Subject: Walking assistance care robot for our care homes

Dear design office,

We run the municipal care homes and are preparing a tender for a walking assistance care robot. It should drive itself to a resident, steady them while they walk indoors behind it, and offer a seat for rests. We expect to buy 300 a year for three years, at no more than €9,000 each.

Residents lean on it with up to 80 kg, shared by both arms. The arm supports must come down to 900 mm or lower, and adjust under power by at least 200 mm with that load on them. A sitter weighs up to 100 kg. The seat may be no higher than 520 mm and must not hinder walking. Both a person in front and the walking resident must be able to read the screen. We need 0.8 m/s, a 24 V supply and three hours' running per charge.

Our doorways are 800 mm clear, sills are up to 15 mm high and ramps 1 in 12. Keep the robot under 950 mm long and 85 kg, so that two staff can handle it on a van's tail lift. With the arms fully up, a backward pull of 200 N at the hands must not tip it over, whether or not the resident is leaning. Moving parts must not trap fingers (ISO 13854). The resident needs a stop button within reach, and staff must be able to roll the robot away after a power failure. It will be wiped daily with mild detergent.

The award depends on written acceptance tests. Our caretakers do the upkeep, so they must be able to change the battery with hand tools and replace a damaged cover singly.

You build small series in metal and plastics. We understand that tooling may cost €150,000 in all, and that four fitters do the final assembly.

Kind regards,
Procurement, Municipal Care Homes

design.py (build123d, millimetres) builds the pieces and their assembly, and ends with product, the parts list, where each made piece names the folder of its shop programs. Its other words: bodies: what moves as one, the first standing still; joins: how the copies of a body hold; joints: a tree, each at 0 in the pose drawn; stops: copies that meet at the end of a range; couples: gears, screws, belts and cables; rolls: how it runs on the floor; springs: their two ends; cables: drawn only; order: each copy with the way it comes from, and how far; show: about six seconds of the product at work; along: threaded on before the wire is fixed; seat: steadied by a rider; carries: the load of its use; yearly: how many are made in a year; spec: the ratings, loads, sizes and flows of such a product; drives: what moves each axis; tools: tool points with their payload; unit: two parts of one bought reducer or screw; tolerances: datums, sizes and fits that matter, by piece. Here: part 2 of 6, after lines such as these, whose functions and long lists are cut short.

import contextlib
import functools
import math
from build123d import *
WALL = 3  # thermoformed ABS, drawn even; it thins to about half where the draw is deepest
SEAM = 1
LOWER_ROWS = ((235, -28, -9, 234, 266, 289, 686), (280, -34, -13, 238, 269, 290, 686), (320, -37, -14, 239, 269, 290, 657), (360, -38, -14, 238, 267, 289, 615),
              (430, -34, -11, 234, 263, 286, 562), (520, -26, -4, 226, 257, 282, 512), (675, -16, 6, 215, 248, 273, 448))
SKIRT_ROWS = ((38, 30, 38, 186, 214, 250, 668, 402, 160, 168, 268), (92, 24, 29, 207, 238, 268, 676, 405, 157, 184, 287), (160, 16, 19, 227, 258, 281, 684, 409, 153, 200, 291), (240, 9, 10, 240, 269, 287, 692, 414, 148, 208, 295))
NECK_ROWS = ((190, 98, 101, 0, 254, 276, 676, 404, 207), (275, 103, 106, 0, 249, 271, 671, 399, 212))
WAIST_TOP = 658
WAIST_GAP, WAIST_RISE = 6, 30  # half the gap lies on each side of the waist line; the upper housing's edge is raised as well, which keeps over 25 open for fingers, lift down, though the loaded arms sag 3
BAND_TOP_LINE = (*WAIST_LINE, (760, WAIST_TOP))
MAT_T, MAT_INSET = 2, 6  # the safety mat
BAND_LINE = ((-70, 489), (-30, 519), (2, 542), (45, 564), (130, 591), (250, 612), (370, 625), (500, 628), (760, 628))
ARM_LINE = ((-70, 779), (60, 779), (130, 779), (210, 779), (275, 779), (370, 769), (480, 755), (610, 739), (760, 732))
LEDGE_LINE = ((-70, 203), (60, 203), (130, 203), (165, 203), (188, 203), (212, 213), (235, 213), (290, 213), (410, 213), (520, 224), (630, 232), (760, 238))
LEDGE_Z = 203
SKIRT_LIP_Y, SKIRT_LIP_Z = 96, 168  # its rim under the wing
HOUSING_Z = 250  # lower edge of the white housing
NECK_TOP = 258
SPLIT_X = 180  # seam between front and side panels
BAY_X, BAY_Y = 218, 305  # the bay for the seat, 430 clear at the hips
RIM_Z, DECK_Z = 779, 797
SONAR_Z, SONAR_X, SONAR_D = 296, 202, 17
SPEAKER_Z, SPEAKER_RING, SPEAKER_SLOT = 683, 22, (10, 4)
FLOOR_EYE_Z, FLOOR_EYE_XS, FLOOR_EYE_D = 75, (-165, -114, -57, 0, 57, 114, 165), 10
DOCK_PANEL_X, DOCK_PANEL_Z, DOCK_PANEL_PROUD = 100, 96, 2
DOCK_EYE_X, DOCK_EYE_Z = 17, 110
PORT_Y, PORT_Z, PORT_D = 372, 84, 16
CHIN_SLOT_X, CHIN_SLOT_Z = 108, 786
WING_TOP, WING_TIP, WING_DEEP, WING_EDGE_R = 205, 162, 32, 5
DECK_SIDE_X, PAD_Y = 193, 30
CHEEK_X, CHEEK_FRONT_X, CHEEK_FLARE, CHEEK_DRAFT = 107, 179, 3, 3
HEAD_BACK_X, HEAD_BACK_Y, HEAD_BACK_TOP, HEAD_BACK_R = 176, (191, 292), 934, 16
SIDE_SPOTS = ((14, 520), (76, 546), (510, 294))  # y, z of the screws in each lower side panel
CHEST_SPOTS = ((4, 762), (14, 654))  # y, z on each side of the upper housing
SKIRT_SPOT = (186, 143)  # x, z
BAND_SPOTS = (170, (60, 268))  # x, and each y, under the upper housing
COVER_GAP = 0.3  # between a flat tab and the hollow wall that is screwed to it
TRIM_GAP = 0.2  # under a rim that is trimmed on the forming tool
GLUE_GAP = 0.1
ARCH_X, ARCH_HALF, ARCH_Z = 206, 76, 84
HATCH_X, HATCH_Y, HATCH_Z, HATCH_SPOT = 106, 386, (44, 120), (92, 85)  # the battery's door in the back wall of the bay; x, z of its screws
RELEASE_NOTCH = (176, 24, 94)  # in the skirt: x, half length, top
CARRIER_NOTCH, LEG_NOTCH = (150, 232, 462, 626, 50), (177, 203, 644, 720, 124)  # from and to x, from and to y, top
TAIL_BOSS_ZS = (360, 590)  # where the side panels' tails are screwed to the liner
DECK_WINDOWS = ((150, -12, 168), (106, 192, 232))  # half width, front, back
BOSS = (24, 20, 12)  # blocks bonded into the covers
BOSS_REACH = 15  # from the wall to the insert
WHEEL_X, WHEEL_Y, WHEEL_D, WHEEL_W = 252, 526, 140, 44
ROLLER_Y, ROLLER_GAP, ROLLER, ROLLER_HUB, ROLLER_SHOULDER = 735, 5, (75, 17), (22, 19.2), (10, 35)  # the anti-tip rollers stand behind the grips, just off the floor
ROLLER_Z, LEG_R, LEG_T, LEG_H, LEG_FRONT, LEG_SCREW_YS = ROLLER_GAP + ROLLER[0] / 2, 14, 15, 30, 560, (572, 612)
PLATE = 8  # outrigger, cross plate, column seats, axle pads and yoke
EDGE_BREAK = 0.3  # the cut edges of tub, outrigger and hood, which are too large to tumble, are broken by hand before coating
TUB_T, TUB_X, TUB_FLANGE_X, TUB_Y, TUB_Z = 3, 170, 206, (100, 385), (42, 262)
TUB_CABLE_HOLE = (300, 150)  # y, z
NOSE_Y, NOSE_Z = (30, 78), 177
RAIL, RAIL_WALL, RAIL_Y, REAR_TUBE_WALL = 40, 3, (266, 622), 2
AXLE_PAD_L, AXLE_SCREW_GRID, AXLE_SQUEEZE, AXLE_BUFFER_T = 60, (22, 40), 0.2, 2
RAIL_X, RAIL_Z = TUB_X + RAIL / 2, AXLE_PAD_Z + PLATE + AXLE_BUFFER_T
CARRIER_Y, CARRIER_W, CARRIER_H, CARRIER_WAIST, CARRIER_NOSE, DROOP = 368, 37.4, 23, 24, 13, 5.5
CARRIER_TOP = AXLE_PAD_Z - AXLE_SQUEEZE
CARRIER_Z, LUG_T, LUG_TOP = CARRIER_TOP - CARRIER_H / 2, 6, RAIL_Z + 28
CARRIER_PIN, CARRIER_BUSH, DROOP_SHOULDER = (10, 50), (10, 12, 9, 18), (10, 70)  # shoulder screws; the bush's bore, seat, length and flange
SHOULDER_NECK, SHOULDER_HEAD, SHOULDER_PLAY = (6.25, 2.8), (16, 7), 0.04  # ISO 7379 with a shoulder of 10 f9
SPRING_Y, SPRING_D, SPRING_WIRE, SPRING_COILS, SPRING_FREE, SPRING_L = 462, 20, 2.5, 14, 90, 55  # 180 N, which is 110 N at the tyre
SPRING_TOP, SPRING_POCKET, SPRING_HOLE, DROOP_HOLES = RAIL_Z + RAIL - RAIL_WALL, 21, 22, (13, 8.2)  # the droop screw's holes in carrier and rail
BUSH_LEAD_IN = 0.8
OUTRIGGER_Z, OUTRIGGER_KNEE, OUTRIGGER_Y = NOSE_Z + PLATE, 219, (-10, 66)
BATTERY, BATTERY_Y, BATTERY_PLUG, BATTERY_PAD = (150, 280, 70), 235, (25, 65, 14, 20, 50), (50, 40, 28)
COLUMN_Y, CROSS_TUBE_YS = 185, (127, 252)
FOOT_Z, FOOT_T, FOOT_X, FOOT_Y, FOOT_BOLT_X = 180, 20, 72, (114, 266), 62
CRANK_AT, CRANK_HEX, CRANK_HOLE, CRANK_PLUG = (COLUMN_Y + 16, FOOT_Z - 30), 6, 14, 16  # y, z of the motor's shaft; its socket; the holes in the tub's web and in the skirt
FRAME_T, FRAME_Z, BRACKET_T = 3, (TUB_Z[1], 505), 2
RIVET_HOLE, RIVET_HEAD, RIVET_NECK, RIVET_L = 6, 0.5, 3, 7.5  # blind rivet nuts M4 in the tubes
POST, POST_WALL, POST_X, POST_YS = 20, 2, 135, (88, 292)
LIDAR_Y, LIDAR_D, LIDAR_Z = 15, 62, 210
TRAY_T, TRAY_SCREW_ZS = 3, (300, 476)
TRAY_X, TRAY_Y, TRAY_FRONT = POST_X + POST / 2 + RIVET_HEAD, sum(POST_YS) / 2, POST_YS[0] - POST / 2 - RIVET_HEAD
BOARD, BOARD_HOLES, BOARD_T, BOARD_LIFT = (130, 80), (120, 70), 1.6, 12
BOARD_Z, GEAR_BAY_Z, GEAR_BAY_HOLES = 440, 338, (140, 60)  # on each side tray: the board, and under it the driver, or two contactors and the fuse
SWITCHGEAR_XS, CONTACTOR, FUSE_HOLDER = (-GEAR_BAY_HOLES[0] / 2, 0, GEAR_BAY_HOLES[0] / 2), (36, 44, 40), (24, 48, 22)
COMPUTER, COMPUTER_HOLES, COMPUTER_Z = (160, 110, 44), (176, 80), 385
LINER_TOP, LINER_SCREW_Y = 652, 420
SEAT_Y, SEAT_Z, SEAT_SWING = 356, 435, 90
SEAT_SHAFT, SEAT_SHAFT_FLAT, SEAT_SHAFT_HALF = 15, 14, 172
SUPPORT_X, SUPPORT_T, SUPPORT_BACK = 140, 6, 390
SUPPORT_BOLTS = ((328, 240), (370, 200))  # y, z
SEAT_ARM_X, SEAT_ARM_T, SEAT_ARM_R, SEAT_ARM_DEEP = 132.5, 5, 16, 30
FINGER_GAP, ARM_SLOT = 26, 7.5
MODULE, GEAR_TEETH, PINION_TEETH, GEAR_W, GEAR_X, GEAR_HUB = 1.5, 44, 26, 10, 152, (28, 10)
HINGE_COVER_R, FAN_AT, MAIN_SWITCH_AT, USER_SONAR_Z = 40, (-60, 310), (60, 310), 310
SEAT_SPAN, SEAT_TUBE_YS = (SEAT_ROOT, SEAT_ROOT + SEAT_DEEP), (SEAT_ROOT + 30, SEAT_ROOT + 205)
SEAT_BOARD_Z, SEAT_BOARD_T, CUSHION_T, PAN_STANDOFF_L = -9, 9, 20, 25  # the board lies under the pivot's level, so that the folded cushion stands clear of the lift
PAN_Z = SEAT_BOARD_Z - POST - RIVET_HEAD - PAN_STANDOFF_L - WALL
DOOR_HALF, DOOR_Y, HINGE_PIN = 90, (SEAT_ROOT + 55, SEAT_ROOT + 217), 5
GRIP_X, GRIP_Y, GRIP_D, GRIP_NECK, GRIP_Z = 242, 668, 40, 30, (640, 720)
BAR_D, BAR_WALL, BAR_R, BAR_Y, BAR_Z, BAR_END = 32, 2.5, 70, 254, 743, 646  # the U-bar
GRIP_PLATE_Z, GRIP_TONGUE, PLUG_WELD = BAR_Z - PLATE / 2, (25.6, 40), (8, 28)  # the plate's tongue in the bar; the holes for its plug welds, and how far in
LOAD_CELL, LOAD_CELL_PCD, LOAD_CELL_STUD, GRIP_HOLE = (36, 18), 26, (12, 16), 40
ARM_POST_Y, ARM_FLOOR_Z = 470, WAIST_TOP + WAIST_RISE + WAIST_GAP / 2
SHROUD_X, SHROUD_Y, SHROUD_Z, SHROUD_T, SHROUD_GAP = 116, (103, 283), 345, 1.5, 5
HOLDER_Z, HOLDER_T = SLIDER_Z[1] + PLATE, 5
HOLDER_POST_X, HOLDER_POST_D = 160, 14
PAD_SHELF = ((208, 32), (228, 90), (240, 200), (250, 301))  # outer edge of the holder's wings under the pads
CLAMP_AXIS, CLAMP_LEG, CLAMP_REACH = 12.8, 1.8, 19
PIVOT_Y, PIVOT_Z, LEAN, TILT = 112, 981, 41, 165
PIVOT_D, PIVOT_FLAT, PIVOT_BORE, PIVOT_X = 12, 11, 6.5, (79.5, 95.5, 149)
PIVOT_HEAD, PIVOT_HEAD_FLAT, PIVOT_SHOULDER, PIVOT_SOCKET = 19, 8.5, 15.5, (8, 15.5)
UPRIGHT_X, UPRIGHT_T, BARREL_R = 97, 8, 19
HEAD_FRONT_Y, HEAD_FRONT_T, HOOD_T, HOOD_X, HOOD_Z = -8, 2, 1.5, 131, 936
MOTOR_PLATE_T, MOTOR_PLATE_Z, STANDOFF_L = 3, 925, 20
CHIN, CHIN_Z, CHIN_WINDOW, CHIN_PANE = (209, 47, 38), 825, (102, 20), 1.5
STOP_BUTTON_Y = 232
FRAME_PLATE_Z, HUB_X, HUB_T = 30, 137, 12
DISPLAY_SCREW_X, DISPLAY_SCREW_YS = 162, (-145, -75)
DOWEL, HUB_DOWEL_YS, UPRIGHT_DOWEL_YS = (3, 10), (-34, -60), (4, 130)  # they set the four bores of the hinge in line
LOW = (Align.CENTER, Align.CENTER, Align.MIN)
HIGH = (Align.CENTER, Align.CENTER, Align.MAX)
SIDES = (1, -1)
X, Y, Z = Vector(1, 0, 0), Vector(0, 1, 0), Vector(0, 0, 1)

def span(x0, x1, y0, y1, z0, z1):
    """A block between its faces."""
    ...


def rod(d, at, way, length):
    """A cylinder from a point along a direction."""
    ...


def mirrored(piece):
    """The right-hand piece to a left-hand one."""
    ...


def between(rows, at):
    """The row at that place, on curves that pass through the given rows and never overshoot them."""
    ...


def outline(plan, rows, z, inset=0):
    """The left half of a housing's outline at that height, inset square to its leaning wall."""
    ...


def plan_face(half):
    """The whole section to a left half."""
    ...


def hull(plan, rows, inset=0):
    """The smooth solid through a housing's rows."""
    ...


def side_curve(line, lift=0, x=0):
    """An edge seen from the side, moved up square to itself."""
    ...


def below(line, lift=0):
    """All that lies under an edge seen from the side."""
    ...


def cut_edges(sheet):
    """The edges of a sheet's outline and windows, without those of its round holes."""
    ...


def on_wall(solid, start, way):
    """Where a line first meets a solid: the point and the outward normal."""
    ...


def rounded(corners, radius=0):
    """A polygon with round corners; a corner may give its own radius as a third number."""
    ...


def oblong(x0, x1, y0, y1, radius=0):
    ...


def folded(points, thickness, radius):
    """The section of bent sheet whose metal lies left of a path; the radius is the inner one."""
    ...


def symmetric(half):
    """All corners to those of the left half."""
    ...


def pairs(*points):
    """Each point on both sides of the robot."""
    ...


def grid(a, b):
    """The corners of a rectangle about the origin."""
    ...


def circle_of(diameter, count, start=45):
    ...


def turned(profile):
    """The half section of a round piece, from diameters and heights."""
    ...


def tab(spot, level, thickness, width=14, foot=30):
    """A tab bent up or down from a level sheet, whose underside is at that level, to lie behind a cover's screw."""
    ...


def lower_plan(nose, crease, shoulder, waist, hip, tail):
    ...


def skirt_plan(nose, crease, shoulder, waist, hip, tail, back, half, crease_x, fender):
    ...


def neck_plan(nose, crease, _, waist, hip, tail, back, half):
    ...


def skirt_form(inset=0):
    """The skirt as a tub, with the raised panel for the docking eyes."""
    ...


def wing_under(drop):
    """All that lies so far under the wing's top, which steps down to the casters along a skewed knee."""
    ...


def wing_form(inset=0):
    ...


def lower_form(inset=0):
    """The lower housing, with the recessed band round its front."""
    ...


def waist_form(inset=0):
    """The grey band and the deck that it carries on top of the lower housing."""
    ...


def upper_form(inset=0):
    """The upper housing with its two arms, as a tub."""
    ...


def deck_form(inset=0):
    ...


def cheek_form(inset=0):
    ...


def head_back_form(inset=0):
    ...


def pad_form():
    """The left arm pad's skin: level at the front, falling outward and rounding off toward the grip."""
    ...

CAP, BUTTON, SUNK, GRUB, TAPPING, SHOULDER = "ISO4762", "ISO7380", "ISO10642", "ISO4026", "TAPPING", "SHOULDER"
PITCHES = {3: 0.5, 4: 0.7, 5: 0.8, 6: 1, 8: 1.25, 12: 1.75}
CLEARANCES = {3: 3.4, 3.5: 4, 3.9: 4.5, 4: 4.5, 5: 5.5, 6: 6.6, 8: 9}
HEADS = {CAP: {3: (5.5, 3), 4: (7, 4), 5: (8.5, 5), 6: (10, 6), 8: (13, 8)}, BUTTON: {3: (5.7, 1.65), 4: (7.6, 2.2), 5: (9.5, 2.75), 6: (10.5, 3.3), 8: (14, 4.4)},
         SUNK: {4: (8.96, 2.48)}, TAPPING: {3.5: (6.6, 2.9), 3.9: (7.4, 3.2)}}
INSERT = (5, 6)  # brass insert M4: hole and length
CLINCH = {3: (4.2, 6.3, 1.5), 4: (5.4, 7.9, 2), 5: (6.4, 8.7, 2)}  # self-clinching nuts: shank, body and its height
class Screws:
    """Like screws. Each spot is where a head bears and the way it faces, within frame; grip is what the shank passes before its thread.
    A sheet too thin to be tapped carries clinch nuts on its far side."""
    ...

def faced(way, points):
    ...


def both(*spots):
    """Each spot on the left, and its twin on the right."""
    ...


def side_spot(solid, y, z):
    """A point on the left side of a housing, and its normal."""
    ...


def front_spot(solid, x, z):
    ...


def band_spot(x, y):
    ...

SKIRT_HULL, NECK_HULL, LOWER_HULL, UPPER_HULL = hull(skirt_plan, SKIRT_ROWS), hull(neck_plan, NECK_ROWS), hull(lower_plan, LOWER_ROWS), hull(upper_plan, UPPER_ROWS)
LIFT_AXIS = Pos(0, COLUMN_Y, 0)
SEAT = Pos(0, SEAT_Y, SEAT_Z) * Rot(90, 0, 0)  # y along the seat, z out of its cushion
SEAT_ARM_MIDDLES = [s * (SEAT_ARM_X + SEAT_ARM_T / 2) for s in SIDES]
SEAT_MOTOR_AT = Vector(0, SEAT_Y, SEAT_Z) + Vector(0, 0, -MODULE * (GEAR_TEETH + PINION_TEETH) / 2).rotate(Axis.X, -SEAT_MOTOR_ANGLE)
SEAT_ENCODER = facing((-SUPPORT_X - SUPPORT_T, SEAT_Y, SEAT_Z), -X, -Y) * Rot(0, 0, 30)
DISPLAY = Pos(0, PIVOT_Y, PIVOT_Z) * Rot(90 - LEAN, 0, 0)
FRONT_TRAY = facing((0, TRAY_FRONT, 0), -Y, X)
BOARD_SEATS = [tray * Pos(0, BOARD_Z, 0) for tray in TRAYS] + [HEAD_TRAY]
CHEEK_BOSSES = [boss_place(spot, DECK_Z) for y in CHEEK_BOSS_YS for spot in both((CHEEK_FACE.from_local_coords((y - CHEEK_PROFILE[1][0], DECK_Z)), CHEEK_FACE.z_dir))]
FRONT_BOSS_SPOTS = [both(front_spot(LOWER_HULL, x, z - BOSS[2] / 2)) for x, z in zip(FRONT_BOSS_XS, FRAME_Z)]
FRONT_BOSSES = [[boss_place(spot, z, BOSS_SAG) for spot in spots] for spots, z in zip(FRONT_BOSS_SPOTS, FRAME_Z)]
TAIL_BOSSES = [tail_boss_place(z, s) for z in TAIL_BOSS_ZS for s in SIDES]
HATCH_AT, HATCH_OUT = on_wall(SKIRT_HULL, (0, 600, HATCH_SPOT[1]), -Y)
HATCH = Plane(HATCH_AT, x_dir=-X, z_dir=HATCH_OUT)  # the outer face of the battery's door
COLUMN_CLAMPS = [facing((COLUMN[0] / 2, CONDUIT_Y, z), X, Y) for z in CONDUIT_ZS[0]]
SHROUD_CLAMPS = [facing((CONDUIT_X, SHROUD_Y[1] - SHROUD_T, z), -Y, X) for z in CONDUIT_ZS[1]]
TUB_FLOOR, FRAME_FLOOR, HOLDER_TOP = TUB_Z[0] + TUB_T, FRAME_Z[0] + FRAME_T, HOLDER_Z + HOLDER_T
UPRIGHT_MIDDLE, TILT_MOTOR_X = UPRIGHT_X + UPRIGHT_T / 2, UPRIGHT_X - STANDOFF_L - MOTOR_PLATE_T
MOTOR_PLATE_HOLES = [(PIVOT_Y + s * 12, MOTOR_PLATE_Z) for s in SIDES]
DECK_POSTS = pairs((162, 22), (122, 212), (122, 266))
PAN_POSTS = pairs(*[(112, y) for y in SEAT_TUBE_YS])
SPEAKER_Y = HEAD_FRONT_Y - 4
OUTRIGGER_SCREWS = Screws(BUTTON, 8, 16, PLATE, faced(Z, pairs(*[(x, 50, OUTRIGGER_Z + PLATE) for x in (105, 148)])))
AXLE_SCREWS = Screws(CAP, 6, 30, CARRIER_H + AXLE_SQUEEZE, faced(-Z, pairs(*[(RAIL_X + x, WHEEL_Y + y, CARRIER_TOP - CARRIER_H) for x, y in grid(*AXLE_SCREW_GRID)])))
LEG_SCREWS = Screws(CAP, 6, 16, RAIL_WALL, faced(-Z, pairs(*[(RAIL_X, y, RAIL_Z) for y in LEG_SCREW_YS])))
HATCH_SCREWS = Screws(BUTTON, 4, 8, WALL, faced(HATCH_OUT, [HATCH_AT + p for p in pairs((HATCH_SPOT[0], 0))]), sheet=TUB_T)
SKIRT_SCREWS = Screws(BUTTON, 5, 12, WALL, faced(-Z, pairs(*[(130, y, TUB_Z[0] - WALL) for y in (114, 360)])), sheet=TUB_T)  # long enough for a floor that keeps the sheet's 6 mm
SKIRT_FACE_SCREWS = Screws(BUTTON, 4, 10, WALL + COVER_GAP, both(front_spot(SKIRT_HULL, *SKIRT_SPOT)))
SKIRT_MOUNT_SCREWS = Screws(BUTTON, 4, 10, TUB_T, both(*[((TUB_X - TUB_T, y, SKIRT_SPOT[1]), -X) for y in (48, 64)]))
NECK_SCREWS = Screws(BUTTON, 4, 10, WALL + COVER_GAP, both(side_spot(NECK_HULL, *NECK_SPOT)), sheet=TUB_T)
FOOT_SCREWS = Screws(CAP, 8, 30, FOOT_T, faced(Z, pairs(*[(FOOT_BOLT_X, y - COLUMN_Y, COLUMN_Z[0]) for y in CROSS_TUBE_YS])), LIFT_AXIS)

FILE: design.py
COLUMN_CLAMP_SCREWS = Screws(BUTTON, 5, 8, CLAMP_LEG, faced(X, [(clamp * Pos(CLAMP_REACH, 0, CLAMP_LEG)).position - Y * COLUMN_Y for clamp in COLUMN_CLAMPS]), LIFT_AXIS)

FRAME_SCREWS = Screws(BUTTON, 5, 8, FRAME_T, faced(Z, pairs(*[(198, y, FRAME_FLOOR) for y in (170, 365)])), sheet=TUB_T)
LIDAR_SCREWS = Screws(BUTTON, 3, 8, FRAME_T, faced(Z, [(x, LIDAR_Y + y, FRAME_FLOOR) for x, y in grid(40, 40)]))
TRAY_SCREWS = Screws(BUTTON, 4, 12, TRAY_T + RIVET_HEAD, both(*[((TRAY_X + TRAY_T, y, z), X) for y in POST_YS for z in TRAY_SCREW_ZS])
                     + faced(-Y, pairs(*[(POST_X, TRAY_FRONT - TRAY_T, z) for z in (COMPUTER_Z - 50, COMPUTER_Z + 50)])))
GEAR_BAY_SCREWS = Screws(BUTTON, 4, 8, 3, both(*[((TRAY_X + TRAY_T + 3, TRAY_Y + y, GEAR_BAY_Z + z), X) for y, z in grid(*GEAR_BAY_HOLES)])
                         + faced(X, [(TRAY_X + TRAY_T + 3, TRAY_Y + SWITCHGEAR_XS[1], GEAR_BAY_Z + s * GEAR_BAY_HOLES[1] / 2) for s in SIDES]), sheet=TRAY_T)
COMPUTER_SCREWS = Screws(BUTTON, 4, 8, 3, faced(Z, [(x, COMPUTER_Z + y, TRAY_T + 3) for x, y in grid(*COMPUTER_HOLES)]), FRONT_TRAY, TRAY_T)
BOARD_SCREWS = Screws(BUTTON, 3, 8, BOARD_T, [((seat * Pos(x, y, BOARD_LIFT + BOARD_T)).position, seat.z_axis.direction) for seat in BOARD_SEATS for x, y in grid(*BOARD_HOLES)])
FRONT_SCREWS = Screws(BUTTON, 4, 8, FRAME_T, faced(Z, [place.position + Z * FRAME_T for places in FRONT_BOSSES for place in places]))
SIDE_SCREWS = Screws(BUTTON, 4, 10, WALL + COVER_GAP, both(*[side_spot(LOWER_HULL, y, z) for y, z in SIDE_SPOTS]), sheet=FRAME_T)
BAND_SCREWS = Screws(BUTTON, 4, 10, WALL + COVER_GAP, both(*[band_spot(BAND_SPOTS[0], y) for y in BAND_SPOTS[1]]), sheet=FRAME_T)
LINER_SCREWS = Screws(BUTTON, 4, 8, WALL, both(*[((BAY_X - WALL, LINER_SCREW_Y, z), -X) for z in (FRAME_Z[0] + 18, FRAME_Z[1] - 15)]), sheet=FRAME_T)
TAIL_SCREWS = Screws(BUTTON, 4, 8, WALL, [((place * Pos(0, 0, WALL)).position, place.z_axis.direction) for place in TAIL_BOSSES])

SUPPORT_SCREWS = Screws(BUTTON, 8, 16, TUB_T, both(*[((TUB_X, y, z), X) for y, z in SUPPORT_BOLTS]))
SEAT_MOTOR_SCREWS = Screws(BUTTON, 5, 14, SUPPORT_T, faced(X, [SEAT_MOTOR_AT + (SUPPORT_X + SUPPORT_T, y, z) for y, z in circle_of(44, 4)]))
ENCODER_SCREWS = Screws(BUTTON, 3, 12, 8, faced(-X, [(SEAT_ENCODER * Pos(s * 14, -24, 8)).position for s in SIDES]))
SEAT_SET_SCREWS = Screws(GRUB, 5, 6, 0, faced(Y, pairs((SEAT_ARM_X - 7, SEAT_Y + SEAT_SHAFT_FLAT - SEAT_SHAFT / 2 + 6, SEAT_Z))
                                              + [(GEAR_X + GEAR_W + GEAR_HUB[1] / 2, SEAT_Y + SEAT_SHAFT_FLAT - SEAT_SHAFT / 2 + 6, SEAT_Z), SEAT_MOTOR_AT + (GEAR_X + GEAR_W + GEAR_HUB[1] / 2, 11, 0)]))
SEAT_BOARD_SCREWS = Screws(TAPPING, 3.5, 9.5, POST_WALL, faced(-Z, pairs(*[(80, y, SEAT_BOARD_Z - POST_WALL) for y in SEAT_TUBE_YS])), SEAT)
PAN_SCREWS = Screws(BUTTON, 4, 8, WALL, faced(-Z, [p + Z * PAN_Z for p in PAN_POSTS]), SEAT)
HINGE_SCREWS = Screws(SUNK, 4, 14, HINGE_PIN + WALL, faced(-Z, [(x, DOOR_Y[0] + y, PAN_Z - HINGE_PIN) for x, y in grid(25, 25)]), SEAT)
HINGE_COVER_SCREWS = Screws(BUTTON, 4, 8, WALL, faced(Y, pairs(*[(120, SEAT_Y + HINGE_COVER_R, z) for z in (280, 345)])), sheet=TUB_T)
FAN_SCREWS = Screws(BUTTON, 4, 25, WALL + 15, faced(Y, [(FAN_AT[0] + x, SEAT_Y + HINGE_COVER_R, FAN_AT[1] + z) for x, z in grid(50, 50)]))

HOLDER_SCREWS = Screws(BUTTON, 6, 12, HOLDER_T, faced(Z, pairs((54, COLUMN_Y, HOLDER_TOP), (50, 266, HOLDER_TOP), (HOLDER_POST_X, BAR_Y, HOLDER_TOP))))
SHROUD_SCREWS = Screws(BUTTON, 4, 8, SHROUD_T, faced(-Z, pairs((70, SHROUD_Y[0] - 10, HOLDER_Z - SHROUD_T), (70, SHROUD_Y[1] + 10, HOLDER_Z - SHROUD_T))))
SHROUD_CLAMP_SCREWS = Screws(BUTTON, 5, 12, SHROUD_T + CLAMP_LEG, faced(Y, [(clamp * Pos(CLAMP_REACH, 0, -SHROUD_T)).position for clamp in SHROUD_CLAMPS]))
LOAD_CELL_SCREWS = Screws(BUTTON, 4, 14, PLATE, faced(Z, pairs(*[(GRIP_X + x, GRIP_Y + y, GRIP_PLATE_Z + PLATE) for x, y in circle_of(LOAD_CELL_PCD, 4)])))
ARM_SCREWS = Screws(BUTTON, 4, 10, WALL, faced(-Z, pairs((GRIP_X, ARM_POST_Y, ARM_FLOOR_Z))))
CHEST_SCREWS = Screws(BUTTON, 4, 10, WALL + COVER_GAP, both(*[side_spot(UPPER_HULL, y, z) for y, z in CHEST_SPOTS]))
CHEST_MOUNT_SCREWS = Screws(BUTTON, 4, 12, HOLDER_T, faced(Z, pairs(*[(184, y, HOLDER_TOP) for y in (32, 48)])))
SPEAKER_BRACKET_SCREWS = Screws(BUTTON, 4, 8, BRACKET_T, faced(-Z, pairs((42, 4, HOLDER_Z - BRACKET_T))))
SPEAKER_SCREWS = Screws(BUTTON, 3, 6, 0.8, faced(-Y, [(x, SPEAKER_Y - 0.8, SPEAKER_Z + z) for x, z in grid(53, 53)]), sheet=BRACKET_T)
DECK_SCREWS = Screws(BUTTON, 4, 10, WALL, faced(Z, [p + Z * DECK_Z for p in DECK_POSTS[:2]]))
HEAD_TRAY_SCREWS = Screws(BUTTON, 4, 12, WALL + TRAY_T, faced(Z, [p + Z * (DECK_Z + TRAY_T) for p in DECK_POSTS[2:]]))
CHEEK_SCREWS = Screws(BUTTON, 4, 8, WALL, faced(-Z, [place.position - Z * WALL for place in CHEEK_BOSSES]))
HEAD_BACK_SCREWS = Screws(BUTTON, 4, 12, WALL, faced(Y, pairs(*[(100, HEAD_BACK_Y[1], z) for z in (820, 876)])), sheet=TRAY_T)  # long enough for a crown that keeps the sheet's 6 mm

UPRIGHT_SCREWS = Screws(CAP, 5, 16, HOLDER_T, faced(-Z, pairs(*[(UPRIGHT_MIDDLE, y, HOLDER_Z) for y in (20, 76, 145)])))
HEAD_FRONT_SCREWS = Screws(BUTTON, 4, 10, HEAD_FRONT_T, faced(-Y, pairs(*[(UPRIGHT_MIDDLE, HEAD_FRONT_Y, z) for z in (799, 854)])))
CAMERA_SCREWS = Screws(BUTTON, 4, 8, HEAD_FRONT_T, faced(Y, pairs((48, HEAD_FRONT_Y + HEAD_FRONT_T, CHIN_Z))))
CHIN_SCREWS = Screws(BUTTON, 4, 8, HEAD_FRONT_T, faced(Y, pairs((91, HEAD_FRONT_Y + HEAD_FRONT_T, CHIN_Z))))
HOOD_SCREWS = Screws(BUTTON, 4, 8, HOOD_T, faced(Y, pairs((UPRIGHT_MIDDLE, PIVOT_Y + BARREL_R + HOOD_T, 948))))
TILT_MOTOR_SCREWS = Screws(CAP, 3, 8, MOTOR_PLATE_T, faced(X, [(TILT_MOTOR_X + MOTOR_PLATE_T, PIVOT_Y + y, PIVOT_Z + z) for y, z in circle_of(28, 4)]))
MOTOR_PLATE_SCREWS = Screws(BUTTON, 4, 10, MOTOR_PLATE_T, faced(-X, [(TILT_MOTOR_X, y, z) for y, z in MOTOR_PLATE_HOLES]))
DAMPER_SCREWS = Screws(BUTTON, 3, 12, 8, faced(-X, [(-UPRIGHT_X - UPRIGHT_T - 8, PIVOT_Y + s * 15.5, PIVOT_Z) for s in SIDES]))
HOME_SWITCH_SCREWS = Screws(BUTTON, 3, 8, 3, faced(X, [(3 - UPRIGHT_X, PIVOT_Y + s * 9, PIVOT_Z - 25) for s in SIDES]))
COUPLER_SCREWS = Screws(BUTTON, 4, 8, 3, faced(X, [(3 - UPRIGHT_X, y, z) for y, z in MOTOR_PLATE_HOLES]))
FLAG_SCREWS = Screws(BUTTON, 4, 6, HOOD_T, faced(-Z, [(-84, PIVOT_Y, PIVOT_Z - PIVOT_HEAD_FLAT - HOOD_T)]))
TILT_SET_SCREWS = Screws(GRUB, 4, 6, 0, faced(-Z, [(84, PIVOT_Y, PIVOT_Z - 3 - 6)] + pairs((HUB_X + HUB_T / 2, PIVOT_Y, PIVOT_Z - PIVOT_FLAT + PIVOT_D / 2 - 6))))
HUB_SCREWS = Screws(BUTTON, 4, 10, BRACKET_T, faced(Z, pairs(*[(HUB_X + HUB_T / 2, y, FRAME_PLATE_Z + BRACKET_T) for y in (-41, -53)])), DISPLAY)
CONTROLLER_SCREWS = Screws(BUTTON, 3, 6, BRACKET_T, faced(Z, [(x, -56, FRAME_PLATE_Z + BRACKET_T) for x in (-110, -30)]), DISPLAY)
DISPLAY_SCREWS = Screws(TAPPING, 3.9, 13, BRACKET_T + 2, faced(-Z, pairs(*[(DISPLAY_SCREW_X, y, FRAME_PLATE_Z - 2) for y in DISPLAY_SCREW_YS])), DISPLAY)


@functools.cache
def make_screw(standard, size, length):
    with BuildPart() as part:
        tip = 0.12 * size
        Cylinder(size / 2, length, align=HIGH)
        chamfer(part.edges().sort_by(Axis.Z)[0], tip)
        d, h = HEADS.get(standard, {}).get(size, (size, 0))
        if standard == SUNK:
            Cone(size / 2, d / 2, h, align=HIGH)
        elif standard == BUTTON:
            with BuildSketch(Plane.XZ):
                with BuildLine():
                    Polyline((0.4 * size, h), (0, h), (0, 0), (d / 2, 0), (d / 2, 0.15 * h))
                    ThreePointArc((d / 2, 0.15 * h), (0.37 * d, 0.7 * h), (0.4 * size, h))
                make_face()
            revolve(axis=Axis.Z)
        elif h:
            Cylinder(d / 2, h, align=LOW)
        with BuildSketch(Plane.XY.offset(h * (standard != SUNK))):
            RegularPolygon({CAP: 0.4, GRUB: 0.25}.get(standard, 0.31) * size, 6, major_radius=False)
        extrude(amount=-0.4 * size, mode=Mode.SUBTRACT)
    return part.part


def make_shoulder_screw(screws, shoulder, neck, head):
    """The end of the shoulder is at z = 0; neck and head are each a diameter and a length."""
    (d, length), size, tip, top = shoulder, screws.size, 0.6 * PITCHES[screws.size], shoulder[1] + head[1]
    with BuildPart() as part:
        revolve(turned([(0, -screws.length), (size - 2 * tip, -screws.length), (size, tip - screws.length), (size, -neck[1]), (neck[0], -neck[1]), (neck[0], 0), (d - 0.3, 0), (d, 0.15), (d, length - 1),
                        (d - 0.3, length - 1), (d - 0.3, length), (head[0], length), (head[0], top - 0.4), (head[0] - 0.8, top), (0, top)]), Axis.Z)
        with BuildSketch(Plane.XY.offset(top)):
            RegularPolygon(d / 4, 6, major_radius=False)
        extrude(amount=-head[1] / 2, mode=Mode.SUBTRACT)
    return part.part


def make_bush(bore, seat, length, flange):
    """A wrapped steel bush with a flange, lined with bronze and PTFE, as it sits in its H7 seat; its joint is left off."""
    with BuildPart() as part:
        revolve(turned([(bore, 1 - length), (seat - 0.4, 1 - length), (seat, 1.6 - length), (seat, 0), (flange, 0), (flange, 1), (bore + 1, 1), (bore, 0.5)]), Axis.Z)
    return part.part


def lead_in(d, at, way):
    """The chamfer at the mouth of a bush's seat."""
    return Solid.make_cone(d / 2 + BUSH_LEAD_IN, d / 2, BUSH_LEAD_IN, Plane(Vector(at), z_dir=Vector(way)))


def make_dowel():
    d, length = DOWEL
    with BuildPart() as part:
        Cylinder(d / 2, length, align=LOW)
        chamfer(part.edges().filter_by(GeomType.CIRCLE), 0.3)
    return part.part


def make_ring(bore, outside, height, z=0):
    """Inserts, clinch standoffs, buffer rings and the rings of bearings."""
    with BuildPart() as part:
        revolve(turned([(bore, z), (outside, z), (outside, z + height), (bore, z + height)]), Axis.Z)
    return part.part


def make_nut(size, across, height):
    with BuildPart() as part:
        with BuildSketch():
            RegularPolygon(across / 2, 6, major_radius=False, rotation=90)
            Circle(size / 2, mode=Mode.SUBTRACT)
        extrude(amount=height)
    return part.part


def make_clinch_nut(size):
    shank, body, high = CLINCH[size]
    with BuildPart() as part:
        revolve(turned([(size, -0.9), (shank, -0.9), (shank, 0), (body, 0), (body, high), (size, high)]), Axis.Z)
    return part.part


def make_rivet_nut():
    """M4, at its length once set; the collar that folds behind the wall is left off."""
    with BuildPart() as part:
        revolve(turned([(4.7, RIVET_HEAD), (6.9, RIVET_HEAD), (6.9, 0), (RIVET_HOLE, 0), (RIVET_HOLE, -RIVET_L), (4, -RIVET_L), (4, -RIVET_NECK), (4.7, -RIVET_NECK)]), Axis.Z)
    return part.part


def make_standoff(length):
    """Hexagon standoff M4 with a stud 8 long."""
    with BuildPart() as part:
        with BuildSketch():
            RegularPolygon(3.5, 6, major_radius=False, rotation=90)
        extrude(amount=length)
        Cylinder(2, 8, align=HIGH)
        add(rod(4, (0, 0, length), -Z, 9), mode=Mode.SUBTRACT)
    return part.part


def make_buffer(diameter, height, stud):
    with BuildPart() as part:
        Cylinder(diameter / 2, height, align=LOW)
        fillet(part.edges().sort_by(Axis.Z)[-1], 1)
        Cylinder(stud / 2, 8, align=HIGH)
    return part.part


def d_section(d, flat):
    """A shaft's or bore's section with a flat toward +x."""
    with BuildSketch() as sketch:
        Circle(d / 2)
        with Locations((flat, 0)):
            Rectangle(d, d, mode=Mode.SUBTRACT)
    return sketch.sketch.face()


# ---------------------------------------------------------------- Covers
def drilled(d, spots, deep=12):
    """Holes through a cover, square to its skin."""
    return [rod(d, at + normal * 4, -normal, deep) for at, normal in spots]


SONAR_SPOTS = [front_spot(LOWER_HULL, 0, SONAR_Z), *both(front_spot(LOWER_HULL, SONAR_X, SONAR_Z)),
               (Vector(0, SEAT_Y + HINGE_COVER_R, USER_SONAR_Z), Y)]  # the last one ranges the user's legs
PORT_SPOT = side_spot(SKIRT_HULL, PORT_Y, PORT_Z)
CRANK_SPOT = both(side_spot(SKIRT_HULL, *CRANK_AT))[1]  # on the right
DOCK_HULL = Pos(0, -DOCK_PANEL_PROUD, 0) * SKIRT_HULL
EYE_SPOTS = [front_spot(SKIRT_HULL, x, FLOOR_EYE_Z) for x in FLOOR_EYE_XS] + [front_spot(DOCK_HULL, s * DOCK_EYE_X, DOCK_EYE_Z) for s in SIDES]
MAT_LEAD_SPOT = band_spot(-256, 350)
STOP_BUTTON_SPOT = on_wall(head_back_form(), (0, STOP_BUTTON_Y, 1100), -Z)


def skirt_notches():
    """The roof of each notch in the skirt's underside: wheel arches, then for the brakes' knobs, the wheel carriers, the anti-tip legs and the battery."""
    knob_x, knob_half, knob_z = RELEASE_NOTCH
    sides = [(ARCH_X, 340, WHEEL_Y - ARCH_HALF, WHEEL_Y + ARCH_HALF, ARCH_Z), (120, knob_x, WHEEL_Y - knob_half, WHEEL_Y + knob_half, knob_z), CARRIER_NOTCH, LEG_NOTCH]
    return [Plane.XY.offset(z) * oblong(s * x0, s * x1, y0, y1, 12) for x0, x1, y0, y1, z in sides for s in SIDES] + [Plane.XY.offset(HATCH_Z[1]) * oblong(-HATCH_X, HATCH_X, HATCH_Y, 430, 10)]


def make_skirt():
    with BuildPart() as part:
        add(skirt_form() & below(LEDGE_LINE))
        add(skirt_form(WALL), mode=Mode.SUBTRACT)
        add(span(-400, 400, -100, SKIRT_LIP_Y, SKIRT_LIP_Z, 300), mode=Mode.SUBTRACT)
        extrude(skirt_notches(), amount=-100, mode=Mode.SUBTRACT)
        add(drilled(FLOOR_EYE_D, EYE_SPOTS) + drilled(PORT_D + 0.2, [PORT_SPOT]) + drilled(CRANK_PLUG, [CRANK_SPOT]), mode=Mode.SUBTRACT)
        add(SKIRT_FACE_SCREWS.holes() + SKIRT_SCREWS.holes(), mode=Mode.SUBTRACT)
    return part.part


def make_battery_door():
    (foot, top), half = (z - HATCH_AT.Z for z in HATCH_Z), HATCH_X - SEAM
    with BuildPart() as part:
        extrude(HATCH * oblong(-half, half, foot, top - SEAM, 3), amount=-WALL)
        add(HATCH_SCREWS.holes(), mode=Mode.SUBTRACT)
    return part.part


def ledge_plan(*row):
    return skirt_plan(*between(SKIRT_ROWS, LEDGE_Z + 8)[1:])


def make_ledge():
    """Closes the base: a ledge on the skirt's rim and the recessed neck that forms the back of the scanner's slot."""
    with BuildPart() as part:
        extrude(plan_face(outline(ledge_plan, NECK_ROWS, 195)), amount=60, dir=Z)
        add(below(LEDGE_LINE, WALL), mode=Mode.INTERSECT)
        add(NECK_HULL)
        add(hull(neck_plan, NECK_ROWS, WALL), mode=Mode.SUBTRACT)
        add(below(LEDGE_LINE), mode=Mode.SUBTRACT)
        add(span(-400, 400, SKIRT_LIP_Y, 800, 0, NECK_TOP), mode=Mode.INTERSECT)
        add(NECK_SCREWS.holes(), mode=Mode.SUBTRACT)
    return part.part


def make_wing():
    with BuildPart() as part:
        add(wing_form() - wing_under(WING_DEEP))
        add(wing_form(WALL), mode=Mode.SUBTRACT)
    return part.part


def make_lower_front():
    with BuildPart() as part:
        add(lower_form() & span(-SPLIT_X + SEAM / 2, SPLIT_X - SEAM / 2, -100, 100, HOUSING_Z, 600))
        add(lower_form(WALL), mode=Mode.SUBTRACT)
        extrude(front_band_edge(), amount=200, dir=Y, mode=Mode.SUBTRACT)
        add(drilled(SONAR_D, SONAR_SPOTS[:1]), mode=Mode.SUBTRACT)
    return part.part


def front_band_edge():
    """The front panel's top edge as seen from ahead, and what lies above it."""
    points = []
    for x in range(-SPLIT_X - 10, SPLIT_X + 11, 38):
        z = 530
        for _ in range(4):
            y = front_spot(LOWER_HULL, abs(x), z)[0].Y
            z = height_of(BAND_LINE, y, -SEAM)
        points.append(Vector(x, -100, z))
    corners = [points[-1], points[-1] + Z * 100, points[0] + Z * 100, points[0]]
    return Face(Wire([Edge.make_spline(points), *(Edge.make_line(a, b) for a, b in zip(corners, corners[1:]))]))


def height_of(line, y, lift=0):
    """The height of an edge at that y."""
    return side_curve(line, lift).closest_points(Edge.make_line((0, y, 0), (0, y, 1000)))[0].Z


@functools.cache
def make_lower_side_left():
    with BuildPart() as part:
        add(lower_form() & span(SPLIT_X + SEAM / 2, 400, -100, 800, HOUSING_Z, 700) & below(BAND_LINE, -SEAM))
        add(lower_form(WALL), mode=Mode.SUBTRACT)
        add(span(0, BAY_X + SEAM / 2, BAY_Y, 800, 0, 700), mode=Mode.SUBTRACT)  # the tail ends at the liner
        add(SIDE_SCREWS.holes()[::2] + drilled(SONAR_D, SONAR_SPOTS[1:2]), mode=Mode.SUBTRACT)
    return part.part


def make_lower_side_right():
    return mirrored(make_lower_side_left())


def shroud_window(z):
    """The opening through which the shroud runs."""
    return Plane.XY.offset(z) * oblong(-SHROUD_X - SHROUD_GAP, SHROUD_X + SHROUD_GAP, SHROUD_Y[0] - SHROUD_GAP, SHROUD_Y[1] + SHROUD_GAP, 12)


def bay_window(z):
    """Where the band gives way to the liner of the seat's bay."""
    return Plane.XY.offset(z) * oblong(-BAY_X - SEAM / 2, BAY_X + SEAM / 2, BAY_Y - SEAM / 2, 700, 11)


def make_waist_band():
    with BuildPart() as part:
        add(waist_form() - below(BAND_LINE))
        add(waist_form(WALL), mode=Mode.SUBTRACT)
        extrude(shroud_window(500), amount=200, mode=Mode.SUBTRACT)
        extrude(bay_window(500), amount=200, mode=Mode.SUBTRACT)
        add(BAND_SCREWS.holes() + drilled(4.5, [MAT_LEAD_SPOT]), mode=Mode.SUBTRACT)
    return part.part


def make_safety_mat():
    """Covers the band's whole deck, out to its tails and the rim of the bay; a hand too thick for the gap stops the lift going down."""
    deck, level = GLUE_GAP - WAIST_GAP / 2, WAIST_TOP - WAIST_GAP / 2
    with BuildPart() as part:
        extrude(plan_face(outline(lower_plan, LOWER_ROWS, level, MAT_INSET)), amount=110, both=True)
        add(below(BAND_TOP_LINE, deck + MAT_T), mode=Mode.INTERSECT)
        add(below(BAND_TOP_LINE, deck), mode=Mode.SUBTRACT)
        extrude([shroud_window(500), bay_window(500)], amount=200, mode=Mode.SUBTRACT)
        add(drilled(10, BAND_SCREWS.spots), mode=Mode.SUBTRACT)
    return part.part


def speaker_slots():
    """Seven short slots: one amid a ring of six."""
    with BuildSketch(Plane.XZ.offset(60)) as sketch:
        with Locations((0, SPEAKER_Z)):
            SlotOverall(*SPEAKER_SLOT, rotation=90)
            with PolarLocations(SPEAKER_RING, 6, 90, rotate=False):
                SlotOverall(*SPEAKER_SLOT, rotation=90)
    return sketch.sketch


def make_upper_housing():
    with BuildPart() as part:
        add(upper_form() & below(ARM_LINE))
        add(upper_form(WALL), mode=Mode.SUBTRACT)
        extrude(shroud_window(500), amount=200, mode=Mode.SUBTRACT)
        extrude(speaker_slots(), amount=60, dir=Y, mode=Mode.SUBTRACT)
        add(CHEST_SCREWS.holes() + ARM_SCREWS.holes(), mode=Mode.SUBTRACT)
        add([rod(GRIP_HOLE, (s * GRIP_X, GRIP_Y, 700), Z, 40) for s in SIDES], mode=Mode.SUBTRACT)
    return part.part


def deck_openings():
    """The room for the pads beside the top deck, and its windows under the head."""
    sides = [oblong(s * DECK_SIDE_X, s * 400, PAD_Y - SEAM, 500, 5) for s in SIDES]
    return [Plane.XY.offset(RIM_Z - 9) * face for face in sides + [oblong(-half, half, front, back, 10) for half, front, back in DECK_WINDOWS]]


def make_top_deck():
    """The grey band on top of the upper housing, between the pads."""
    with BuildPart() as part:
        add(deck_form() & span(-400, 400, -100, 400, RIM_Z + TRIM_GAP, 900))
        add(deck_form(WALL), mode=Mode.SUBTRACT)
        extrude(deck_openings(), amount=40, mode=Mode.SUBTRACT)
        add(span(-CHIN_SLOT_X, CHIN_SLOT_X, -60, 20, CHIN_SLOT_Z, 900), mode=Mode.SUBTRACT)
        add(DECK_SCREWS.holes() + HEAD_TRAY_SCREWS.holes() + CHEEK_SCREWS.holes(), mode=Mode.SUBTRACT)
    return part.part


@functools.cache
def make_cheek_left():
    with BuildPart() as part:
        add(cheek_form() & span(CHEEK_X, 400, -100, 400, DECK_Z + TRIM_GAP, 1000))
        add(cheek_form(WALL), mode=Mode.SUBTRACT)
    return part.part


def make_cheek_right():
    return mirrored(make_cheek_left())


def make_head_back():
    with BuildPart() as part:
        add(head_back_form() & span(-400, 400, HEAD_BACK_Y[0], 400, DECK_Z + TRIM_GAP, 1000))
        add(head_back_form(WALL), mode=Mode.SUBTRACT)
        add(HEAD_BACK_SCREWS.holes() + drilled(22.3, [STOP_BUTTON_SPOT]), mode=Mode.SUBTRACT)  # 22 mm panel hole of the stop button
    return part.part

@functools.cache
def make_pad_left():
    """Underneath, one keel is glued on the holder's wing and one on the U-bar."""
    inner, cell = DECK_SIDE_X + 6, LOAD_CELL[0] / 2 + 1.5
    with BuildPart() as part:
        add(pad_form() - below(ARM_LINE))
        shelf = [(inner, PAD_SHELF[0][1] + 4), *[(x - 3, min(max(y, PAD_SHELF[0][1] + 4), PAD_SHELF[-1][1] - 3)) for x, y in PAD_SHELF], (inner, PAD_SHELF[-1][1] - 3)]
        extrude(Plane.XY.offset(HOLDER_TOP) * rounded(shelf, 2), amount=RIM_Z - HOLDER_TOP + 1, taper=-3)
        add(pad_form() & extrude(Plane.XY.offset(BAR_Z) * oblong(GRIP_X - 22, GRIP_X + 22, BAR_Y + BAR_R + 4, 580, 10), amount=35, taper=-3, mode=Mode.PRIVATE))
        add(rod(BAR_D + 0.2, (GRIP_X, BAR_Y + BAR_R, BAR_Z), Y, BAR_END - BAR_Y - BAR_R), mode=Mode.SUBTRACT)
        extrude(Plane((GRIP_X, GRIP_Y, GRIP_PLATE_Z + PLATE + 3)) * oblong(-cell, cell, BAR_END - GRIP_Y - 14, cell, 14), amount=-40, taper=-3, mode=Mode.SUBTRACT)
        add(span(GRIP_X - BAR_D / 2 - 0.1, GRIP_X + BAR_D / 2 + 0.1, 560, BAR_END, 700, BAR_Z), mode=Mode.SUBTRACT)
    return part.part


def make_pad_right():
    return mirrored(make_pad_left())


def make_boss(lean=0):
    """A block for an insert, bonded to a cover's wall that leans so; it hangs under the plate that it is screwed to."""
    deep, wide, high = BOSS
    with BuildPart() as part:
        extrude(Plane.XZ * rounded([(BOSS_REACH - deep, 0), (BOSS_REACH - deep, -high), (BOSS_REACH + high * lean, -high), (BOSS_REACH, 0)]), amount=wide / 2, both=True)
        add(rod(INSERT[0], (0, 0, 0), -Z, INSERT[1] + 2), mode=Mode.SUBTRACT)
    return part.part


def make_front_boss(level):
    normal = FRONT_BOSS_SPOTS[level][0][1]
    return make_boss(math.tan(math.asin(normal.Z)))


def make_tail_boss():
    normal = on_wall(LOWER_HULL, (BAY_X + BOSS[2] / 2, 900, sum(TAIL_BOSS_ZS) / 2), -Y)[1]
    return make_boss(-math.tan(math.asin(normal.X)))


def make_wing_boss():
    with BuildPart() as part:
        Cylinder(10, WING_TOP - WALL - GLUE_GAP - OUTRIGGER_Z - PLATE, align=HIGH)
        add(rod(INSERT[0], (0, 0, 0), -Z, INSERT[1] + 1), mode=Mode.SUBTRACT)
    return part.part


def posts_to(screws, length):
    """Round posts behind a cover's screws on the left side."""
    return [Solid.make_cone(4.5, 7, length, Plane(at - way * screws.grip, z_dir=-way)) for at, way in screws.spots[::2]]


def make_skirt_mount_left():
    with BuildPart() as part:
        extrude(Plane.YZ.offset(TUB_X) * oblong(36, 72, SKIRT_SPOT[1] - 9, SKIRT_SPOT[1] + 12, 4), amount=14)
        add(posts_to(SKIRT_FACE_SCREWS, 20))
        split(bisect_by=Plane.YZ.offset(TUB_X))
        add(SKIRT_FACE_SCREWS.sockets() + SKIRT_MOUNT_SCREWS.sockets(), mode=Mode.SUBTRACT)
    return part.part


def make_skirt_mount_right():
    return mirrored(make_skirt_mount_left())


def make_chest_mount_left():
    with BuildPart() as part:
        extrude(Plane.YZ.offset(172) * rounded([(18, HOLDER_Z, 0), (18, 646), (34, 646), (34, 730), (56, 752), (56, HOLDER_Z, 0)], 4), amount=20)
        add(posts_to(CHEST_SCREWS, 30))
        split(bisect_by=Plane.XY.offset(HOLDER_Z), keep=Keep.BOTTOM)
        add(CHEST_SCREWS.sockets() + CHEST_MOUNT_SCREWS.sockets(), mode=Mode.SUBTRACT)
    return part.part


def make_chest_mount_right():
    return mirrored(make_chest_mount_left())


def make_liner():
    """Lines the seat's bay and meets the side panels along their tails."""
    tail = [on_wall(LOWER_HULL, (BAY_X, 900, FRAME_FLOOR + (LINER_TOP - FRAME_FLOOR) * k / 16), -Y)[0] - (2 * BAY_X + 1, 1, 0) for k in range(17)]
    corners = [tail[-1], Vector(tail[0].X, 0, LINER_TOP), Vector(tail[0].X, 0, FRAME_FLOOR), tail[0]]
    with BuildPart() as part:
        extrude(Plane.XY.offset(FRAME_FLOOR) * folded([(-BAY_X, 720), (-BAY_X, BAY_Y), (BAY_X, BAY_Y), (BAY_X, 720)], WALL, 10), amount=LINER_TOP - FRAME_FLOOR)
        extrude(Face(Wire([Edge.make_spline(tail), *(Edge.make_line(a, b) for a, b in zip(corners, corners[1:]))])), amount=2 * BAY_X + 2, dir=X, mode=Mode.INTERSECT)
        extrude(Plane.XZ.offset(-BAY_Y) * oblong(-120, 120, 280, 400, 15), amount=10, both=True, mode=Mode.SUBTRACT)  # for air and cables
        add(LINER_SCREWS.holes() + TAIL_SCREWS.holes(), mode=Mode.SUBTRACT)
    return part.part


def make_hinge_cover():
    """Closes the bay under the folded seat."""
    back, top, half = SEAT_Y + HINGE_COVER_R, SEAT_Z + HINGE_COVER_R, BAY_X - WALL - SEAM / 2
    with BuildPart() as part:
        extrude(Plane.YZ * folded([(back, FRAME_Z[0]), (back, top), (BAY_Y + WALL + SEAM, top)], WALL, HINGE_COVER_R - WALL), amount=half, both=True)
        extrude(Plane.XY * oblong(-half, half, BAY_Y + WALL + SEAM, 420, 10), amount=top, mode=Mode.INTERSECT)
        with BuildSketch(Plane.XZ.offset(-back)):
            with Locations(*[(FAN_AT[0] + 8 * k, FAN_AT[1]) for k in range(-2, 3)]):
                SlotOverall(48, 4.5, rotation=90)
            with Locations(MAIN_SWITCH_AT):
                Circle(11.15)
        extrude(amount=WALL, mode=Mode.SUBTRACT)
        add([span(x - ARM_SLOT / 2, x + ARM_SLOT / 2, 0, 500, SEAT_Z - SEAT_ARM_R - 11, 500) for x in SEAT_ARM_MIDDLES], mode=Mode.SUBTRACT)
        add(HINGE_COVER_SCREWS.holes() + FAN_SCREWS.holes() + drilled(SONAR_D, SONAR_SPOTS[3:]), mode=Mode.SUBTRACT)
    return part.part


# ---------------------------------------------------------------- Chassis and wheels
def make_tub(edge_break=EDGE_BREAK):
    """A hat of 3 mm steel: floor, two webs with noses for the outrigger, and flanges for the inner frame. The battery slides on the floor, from the door's sill to a stop."""
    (front, back), (floor, top), rail_top = TUB_Y, TUB_Z, RAIL_Z + RAIL
    notch = [(back, rail_top), (back - RAIL, rail_top), (back - RAIL, rail_top + RAIL), (back, rail_top + RAIL)]  # for the rear tube
    side = [(front, 0), (back, 0), *notch, (back, 300), (112, 300), (112, 166, 6), (NOSE_Y[1], 166, 6), (NOSE_Y[1], NOSE_Z), (NOSE_Y[0], NOSE_Z), (NOSE_Y[0], 125, 10), (84, 60, 10), (front, 60)]
    stop = BATTERY_Y - BATTERY[1] / 2 - TUB_T
    with BuildPart() as part:
        hat = [(-TUB_FLANGE_X, top - TUB_T), (-TUB_X, top - TUB_T), (-TUB_X, floor), (TUB_X, floor), (TUB_X, top - TUB_T), (TUB_FLANGE_X, top - TUB_T)]
        extrude(Plane.XZ * folded(hat, TUB_T, TUB_T), amount=-back)
        extrude(Plane.YZ * rounded(side), amount=300, both=True, mode=Mode.INTERSECT)
        add([tab(spot, top - TUB_T, TUB_T, 20, 66) for spot in NECK_SCREWS.spots] + [tab((at + way * COVER_GAP, way), floor, TUB_T, 20) for at, way in HATCH_SCREWS.spots])
        extrude(Plane.YZ * folded([(stop, floor + 30), (stop, floor), (front + 5, floor)], TUB_T, TUB_T), amount=40, both=True)
        extrude(Plane.XY.offset(floor) * oblong(-BATTERY[0] / 2, BATTERY[0] / 2, back - 10, HATCH_AT.Y - 7, 3), amount=TUB_T)
        with BuildSketch(Plane.YZ):
            add(oblong(135, 300, 192, 240, 15))
            add(oblong(130, 220, 70, 112, 15))
            with Locations(TUB_CABLE_HOLE):
                Circle(10)
            with Locations((CARRIER_Y, CARRIER_Z)):
                Circle(CARRIER_PIN[0] / 2)
        extrude(amount=TUB_X + 1, both=True, mode=Mode.SUBTRACT)
        extrude([oblong(s * 102, s * 150, 135, 340, 15) for s in SIDES] + [oblong(-58, 58, 125, 355, 15)], amount=TUB_FLOOR, mode=Mode.SUBTRACT)
        add(SUPPORT_SCREWS.holes() + SKIRT_MOUNT_SCREWS.holes() + [rod(CRANK_HOLE, (-TUB_X - 1, *CRANK_AT), X, TUB_T + 2)], mode=Mode.SUBTRACT)
        add(SKIRT_SCREWS.nut_holes() + NECK_SCREWS.nut_holes() + FRAME_SCREWS.nut_holes() + HATCH_SCREWS.nut_holes(), mode=Mode.SUBTRACT)
        if edge_break:
            chamfer(cut_edges(part.part), edge_break)
    return part.part


def box_section(size, wall):
    with BuildSketch() as sketch:
        RectangleRounded(size, size, 1.5 * wall)
        RectangleRounded(size - 2 * wall, size - 2 * wall, 0.5 * wall, mode=Mode.SUBTRACT)
    return sketch.sketch.face()


def make_rail():
    """A wheel's spring comes up through its floor and bears on its roof; an anti-tip leg is screwed into its tail."""
    front, back = RAIL_Y
    with BuildPart() as part:
        extrude(Plane.XZ * box_section(RAIL, RAIL_WALL), amount=front - back)
        add([rod(SPRING_HOLE, (0, SPRING_Y - front, 0), -Z, RAIL), rod(DROOP_HOLES[1], (0, SPRING_Y - front, 0), Z, RAIL)], mode=Mode.SUBTRACT)
        add([rod(CLEARANCES[LEG_SCREWS.size], (0, y - front, 0), -Z, RAIL) for y in LEG_SCREW_YS], mode=Mode.SUBTRACT)
    return part.part


def make_cross_tube():
    with BuildPart() as part:
        extrude(Plane.YZ * box_section(RAIL, RAIL_WALL), amount=TUB_X - TUB_T, both=True)
        add([rod(16, p, Z, RAIL) for p in pairs((FOOT_BOLT_X, 0))], mode=Mode.SUBTRACT)  # room for the screws' tips
    return part.part


def make_rear_tube():
    """Lies on both rails and ties them, above the battery's way out."""
    with BuildPart() as part:
        extrude(Plane.YZ * box_section(RAIL, REAR_TUBE_WALL), amount=RAIL_X + RAIL / 2, both=True)
    return part.part


def make_anti_tip_leg():
    """Its tang goes through the skirt's tail into a rail; its roller lands when the robot has rocked back by 1.4 degrees."""
    foot, knee, tip = RAIL_Z + RAIL_WALL, RAIL_Y[1] + 6, ROLLER_Y + LEG_R
    with BuildPart() as part:
        with BuildSketch(Plane.YZ):
            add(rounded([(LEG_FRONT, foot), (knee, foot, 15), (ROLLER_Y - 5, ROLLER_Z - LEG_R, 12), (tip, ROLLER_Z - LEG_R, 12), (tip, ROLLER_Z + LEG_R - 4, 14), (knee + 12, foot + LEG_H, 40), (LEG_FRONT, foot + LEG_H)], 3))
            with Locations((ROLLER_Y, ROLLER_Z)):
                Circle(ROLLER_SHOULDER[0] / 2, mode=Mode.SUBTRACT)
        extrude(amount=LEG_T / 2, both=True)
        add([Pos(-RAIL_X, 0, 0) * hole for hole in LEG_SCREWS.threads()[::2]], mode=Mode.SUBTRACT)
    return part.part


def make_roller():
    (d, tread), (hub, width), bore = ROLLER, ROLLER_HUB, ROLLER_SHOULDER[0] + 0.1
    half = [(bore, width / 2), (hub, width / 2), (hub, tread / 2), (d, tread / 2)]
    with BuildPart() as part:
        revolve(turned([*half, *[(across, -z) for across, z in half[::-1]]]), Axis.Z)
        fillet(part.edges().filter_by(GeomType.CIRCLE).sort_by(SortBy.RADIUS)[-2:], 3)
    return part.part


def make_column_seat():
    with BuildPart() as part:
        extrude(oblong(-FOOT_X - 5, FOOT_X + 5, -13, 13, 3), amount=-PLATE)
        add([rod(FOOT_SCREWS.size, p, -Z, PLATE) for p in pairs((FOOT_BOLT_X, 0))], mode=Mode.SUBTRACT)
    return part.part


def make_cross_plate():
    with BuildPart() as part:
        plan = [(TUB_X + 5, NOSE_Y[1]), (80, NOSE_Y[1], 10), (60, 54, 10), (-60, 54, 10), (-80, NOSE_Y[1], 10), (-TUB_X - 5, NOSE_Y[1]), (-TUB_X - 5, NOSE_Y[0]), (TUB_X + 5, NOSE_Y[0])]
        extrude(Plane.XY.offset(NOSE_Z) * rounded(plan, 2), amount=PLATE)
        add(OUTRIGGER_SCREWS.threads(PLATE), mode=Mode.SUBTRACT)
    return part.part


def axle_pad_plan(inset=0):
    return oblong(inset - CARRIER_W / 2, CARRIER_W / 2 - inset, inset - AXLE_PAD_L / 2, AXLE_PAD_L / 2 - inset, 2)


def make_axle_pad():
    with BuildPart() as part:
        extrude(axle_pad_plan(), amount=PLATE)
        add([rod(AXLE_SCREWS.size, p, Z, PLATE) for p in grid(*AXLE_SCREW_GRID)], mode=Mode.SUBTRACT)
    return part.part


def make_axle_buffer():
    """The rail rests on it."""
    with BuildPart() as part:
        extrude(axle_pad_plan(1.2), amount=AXLE_BUFFER_T)
    return part.part


def carrier_plan():
    half, waist, pocket = CARRIER_W / 2, CARRIER_WAIST / 2, SPRING_Y - SPRING_POCKET / 2
    side = [(half, CARRIER_Y - CARRIER_NOSE, 2), (half, CARRIER_Y + 12), (waist, CARRIER_Y + 24), (waist, pocket - 18), (half, pocket - 6), (half, WHEEL_Y + AXLE_PAD_L / 2, 2)]
    return Plane.XY.offset(CARRIER_TOP) * rounded(symmetric(side), 10)


# The floor of the carrier's counterbore, which comes down on the rim of the droop screw's head
DROOP_SEAT_Z = CARRIER_Z + Vector(0, SPRING_Y + SHOULDER_HEAD[0] / 2 - CARRIER_Y, SPRING_TOP - DROOP_SHOULDER[1] - CARRIER_Z).rotate(Axis.X, DROOP).Z
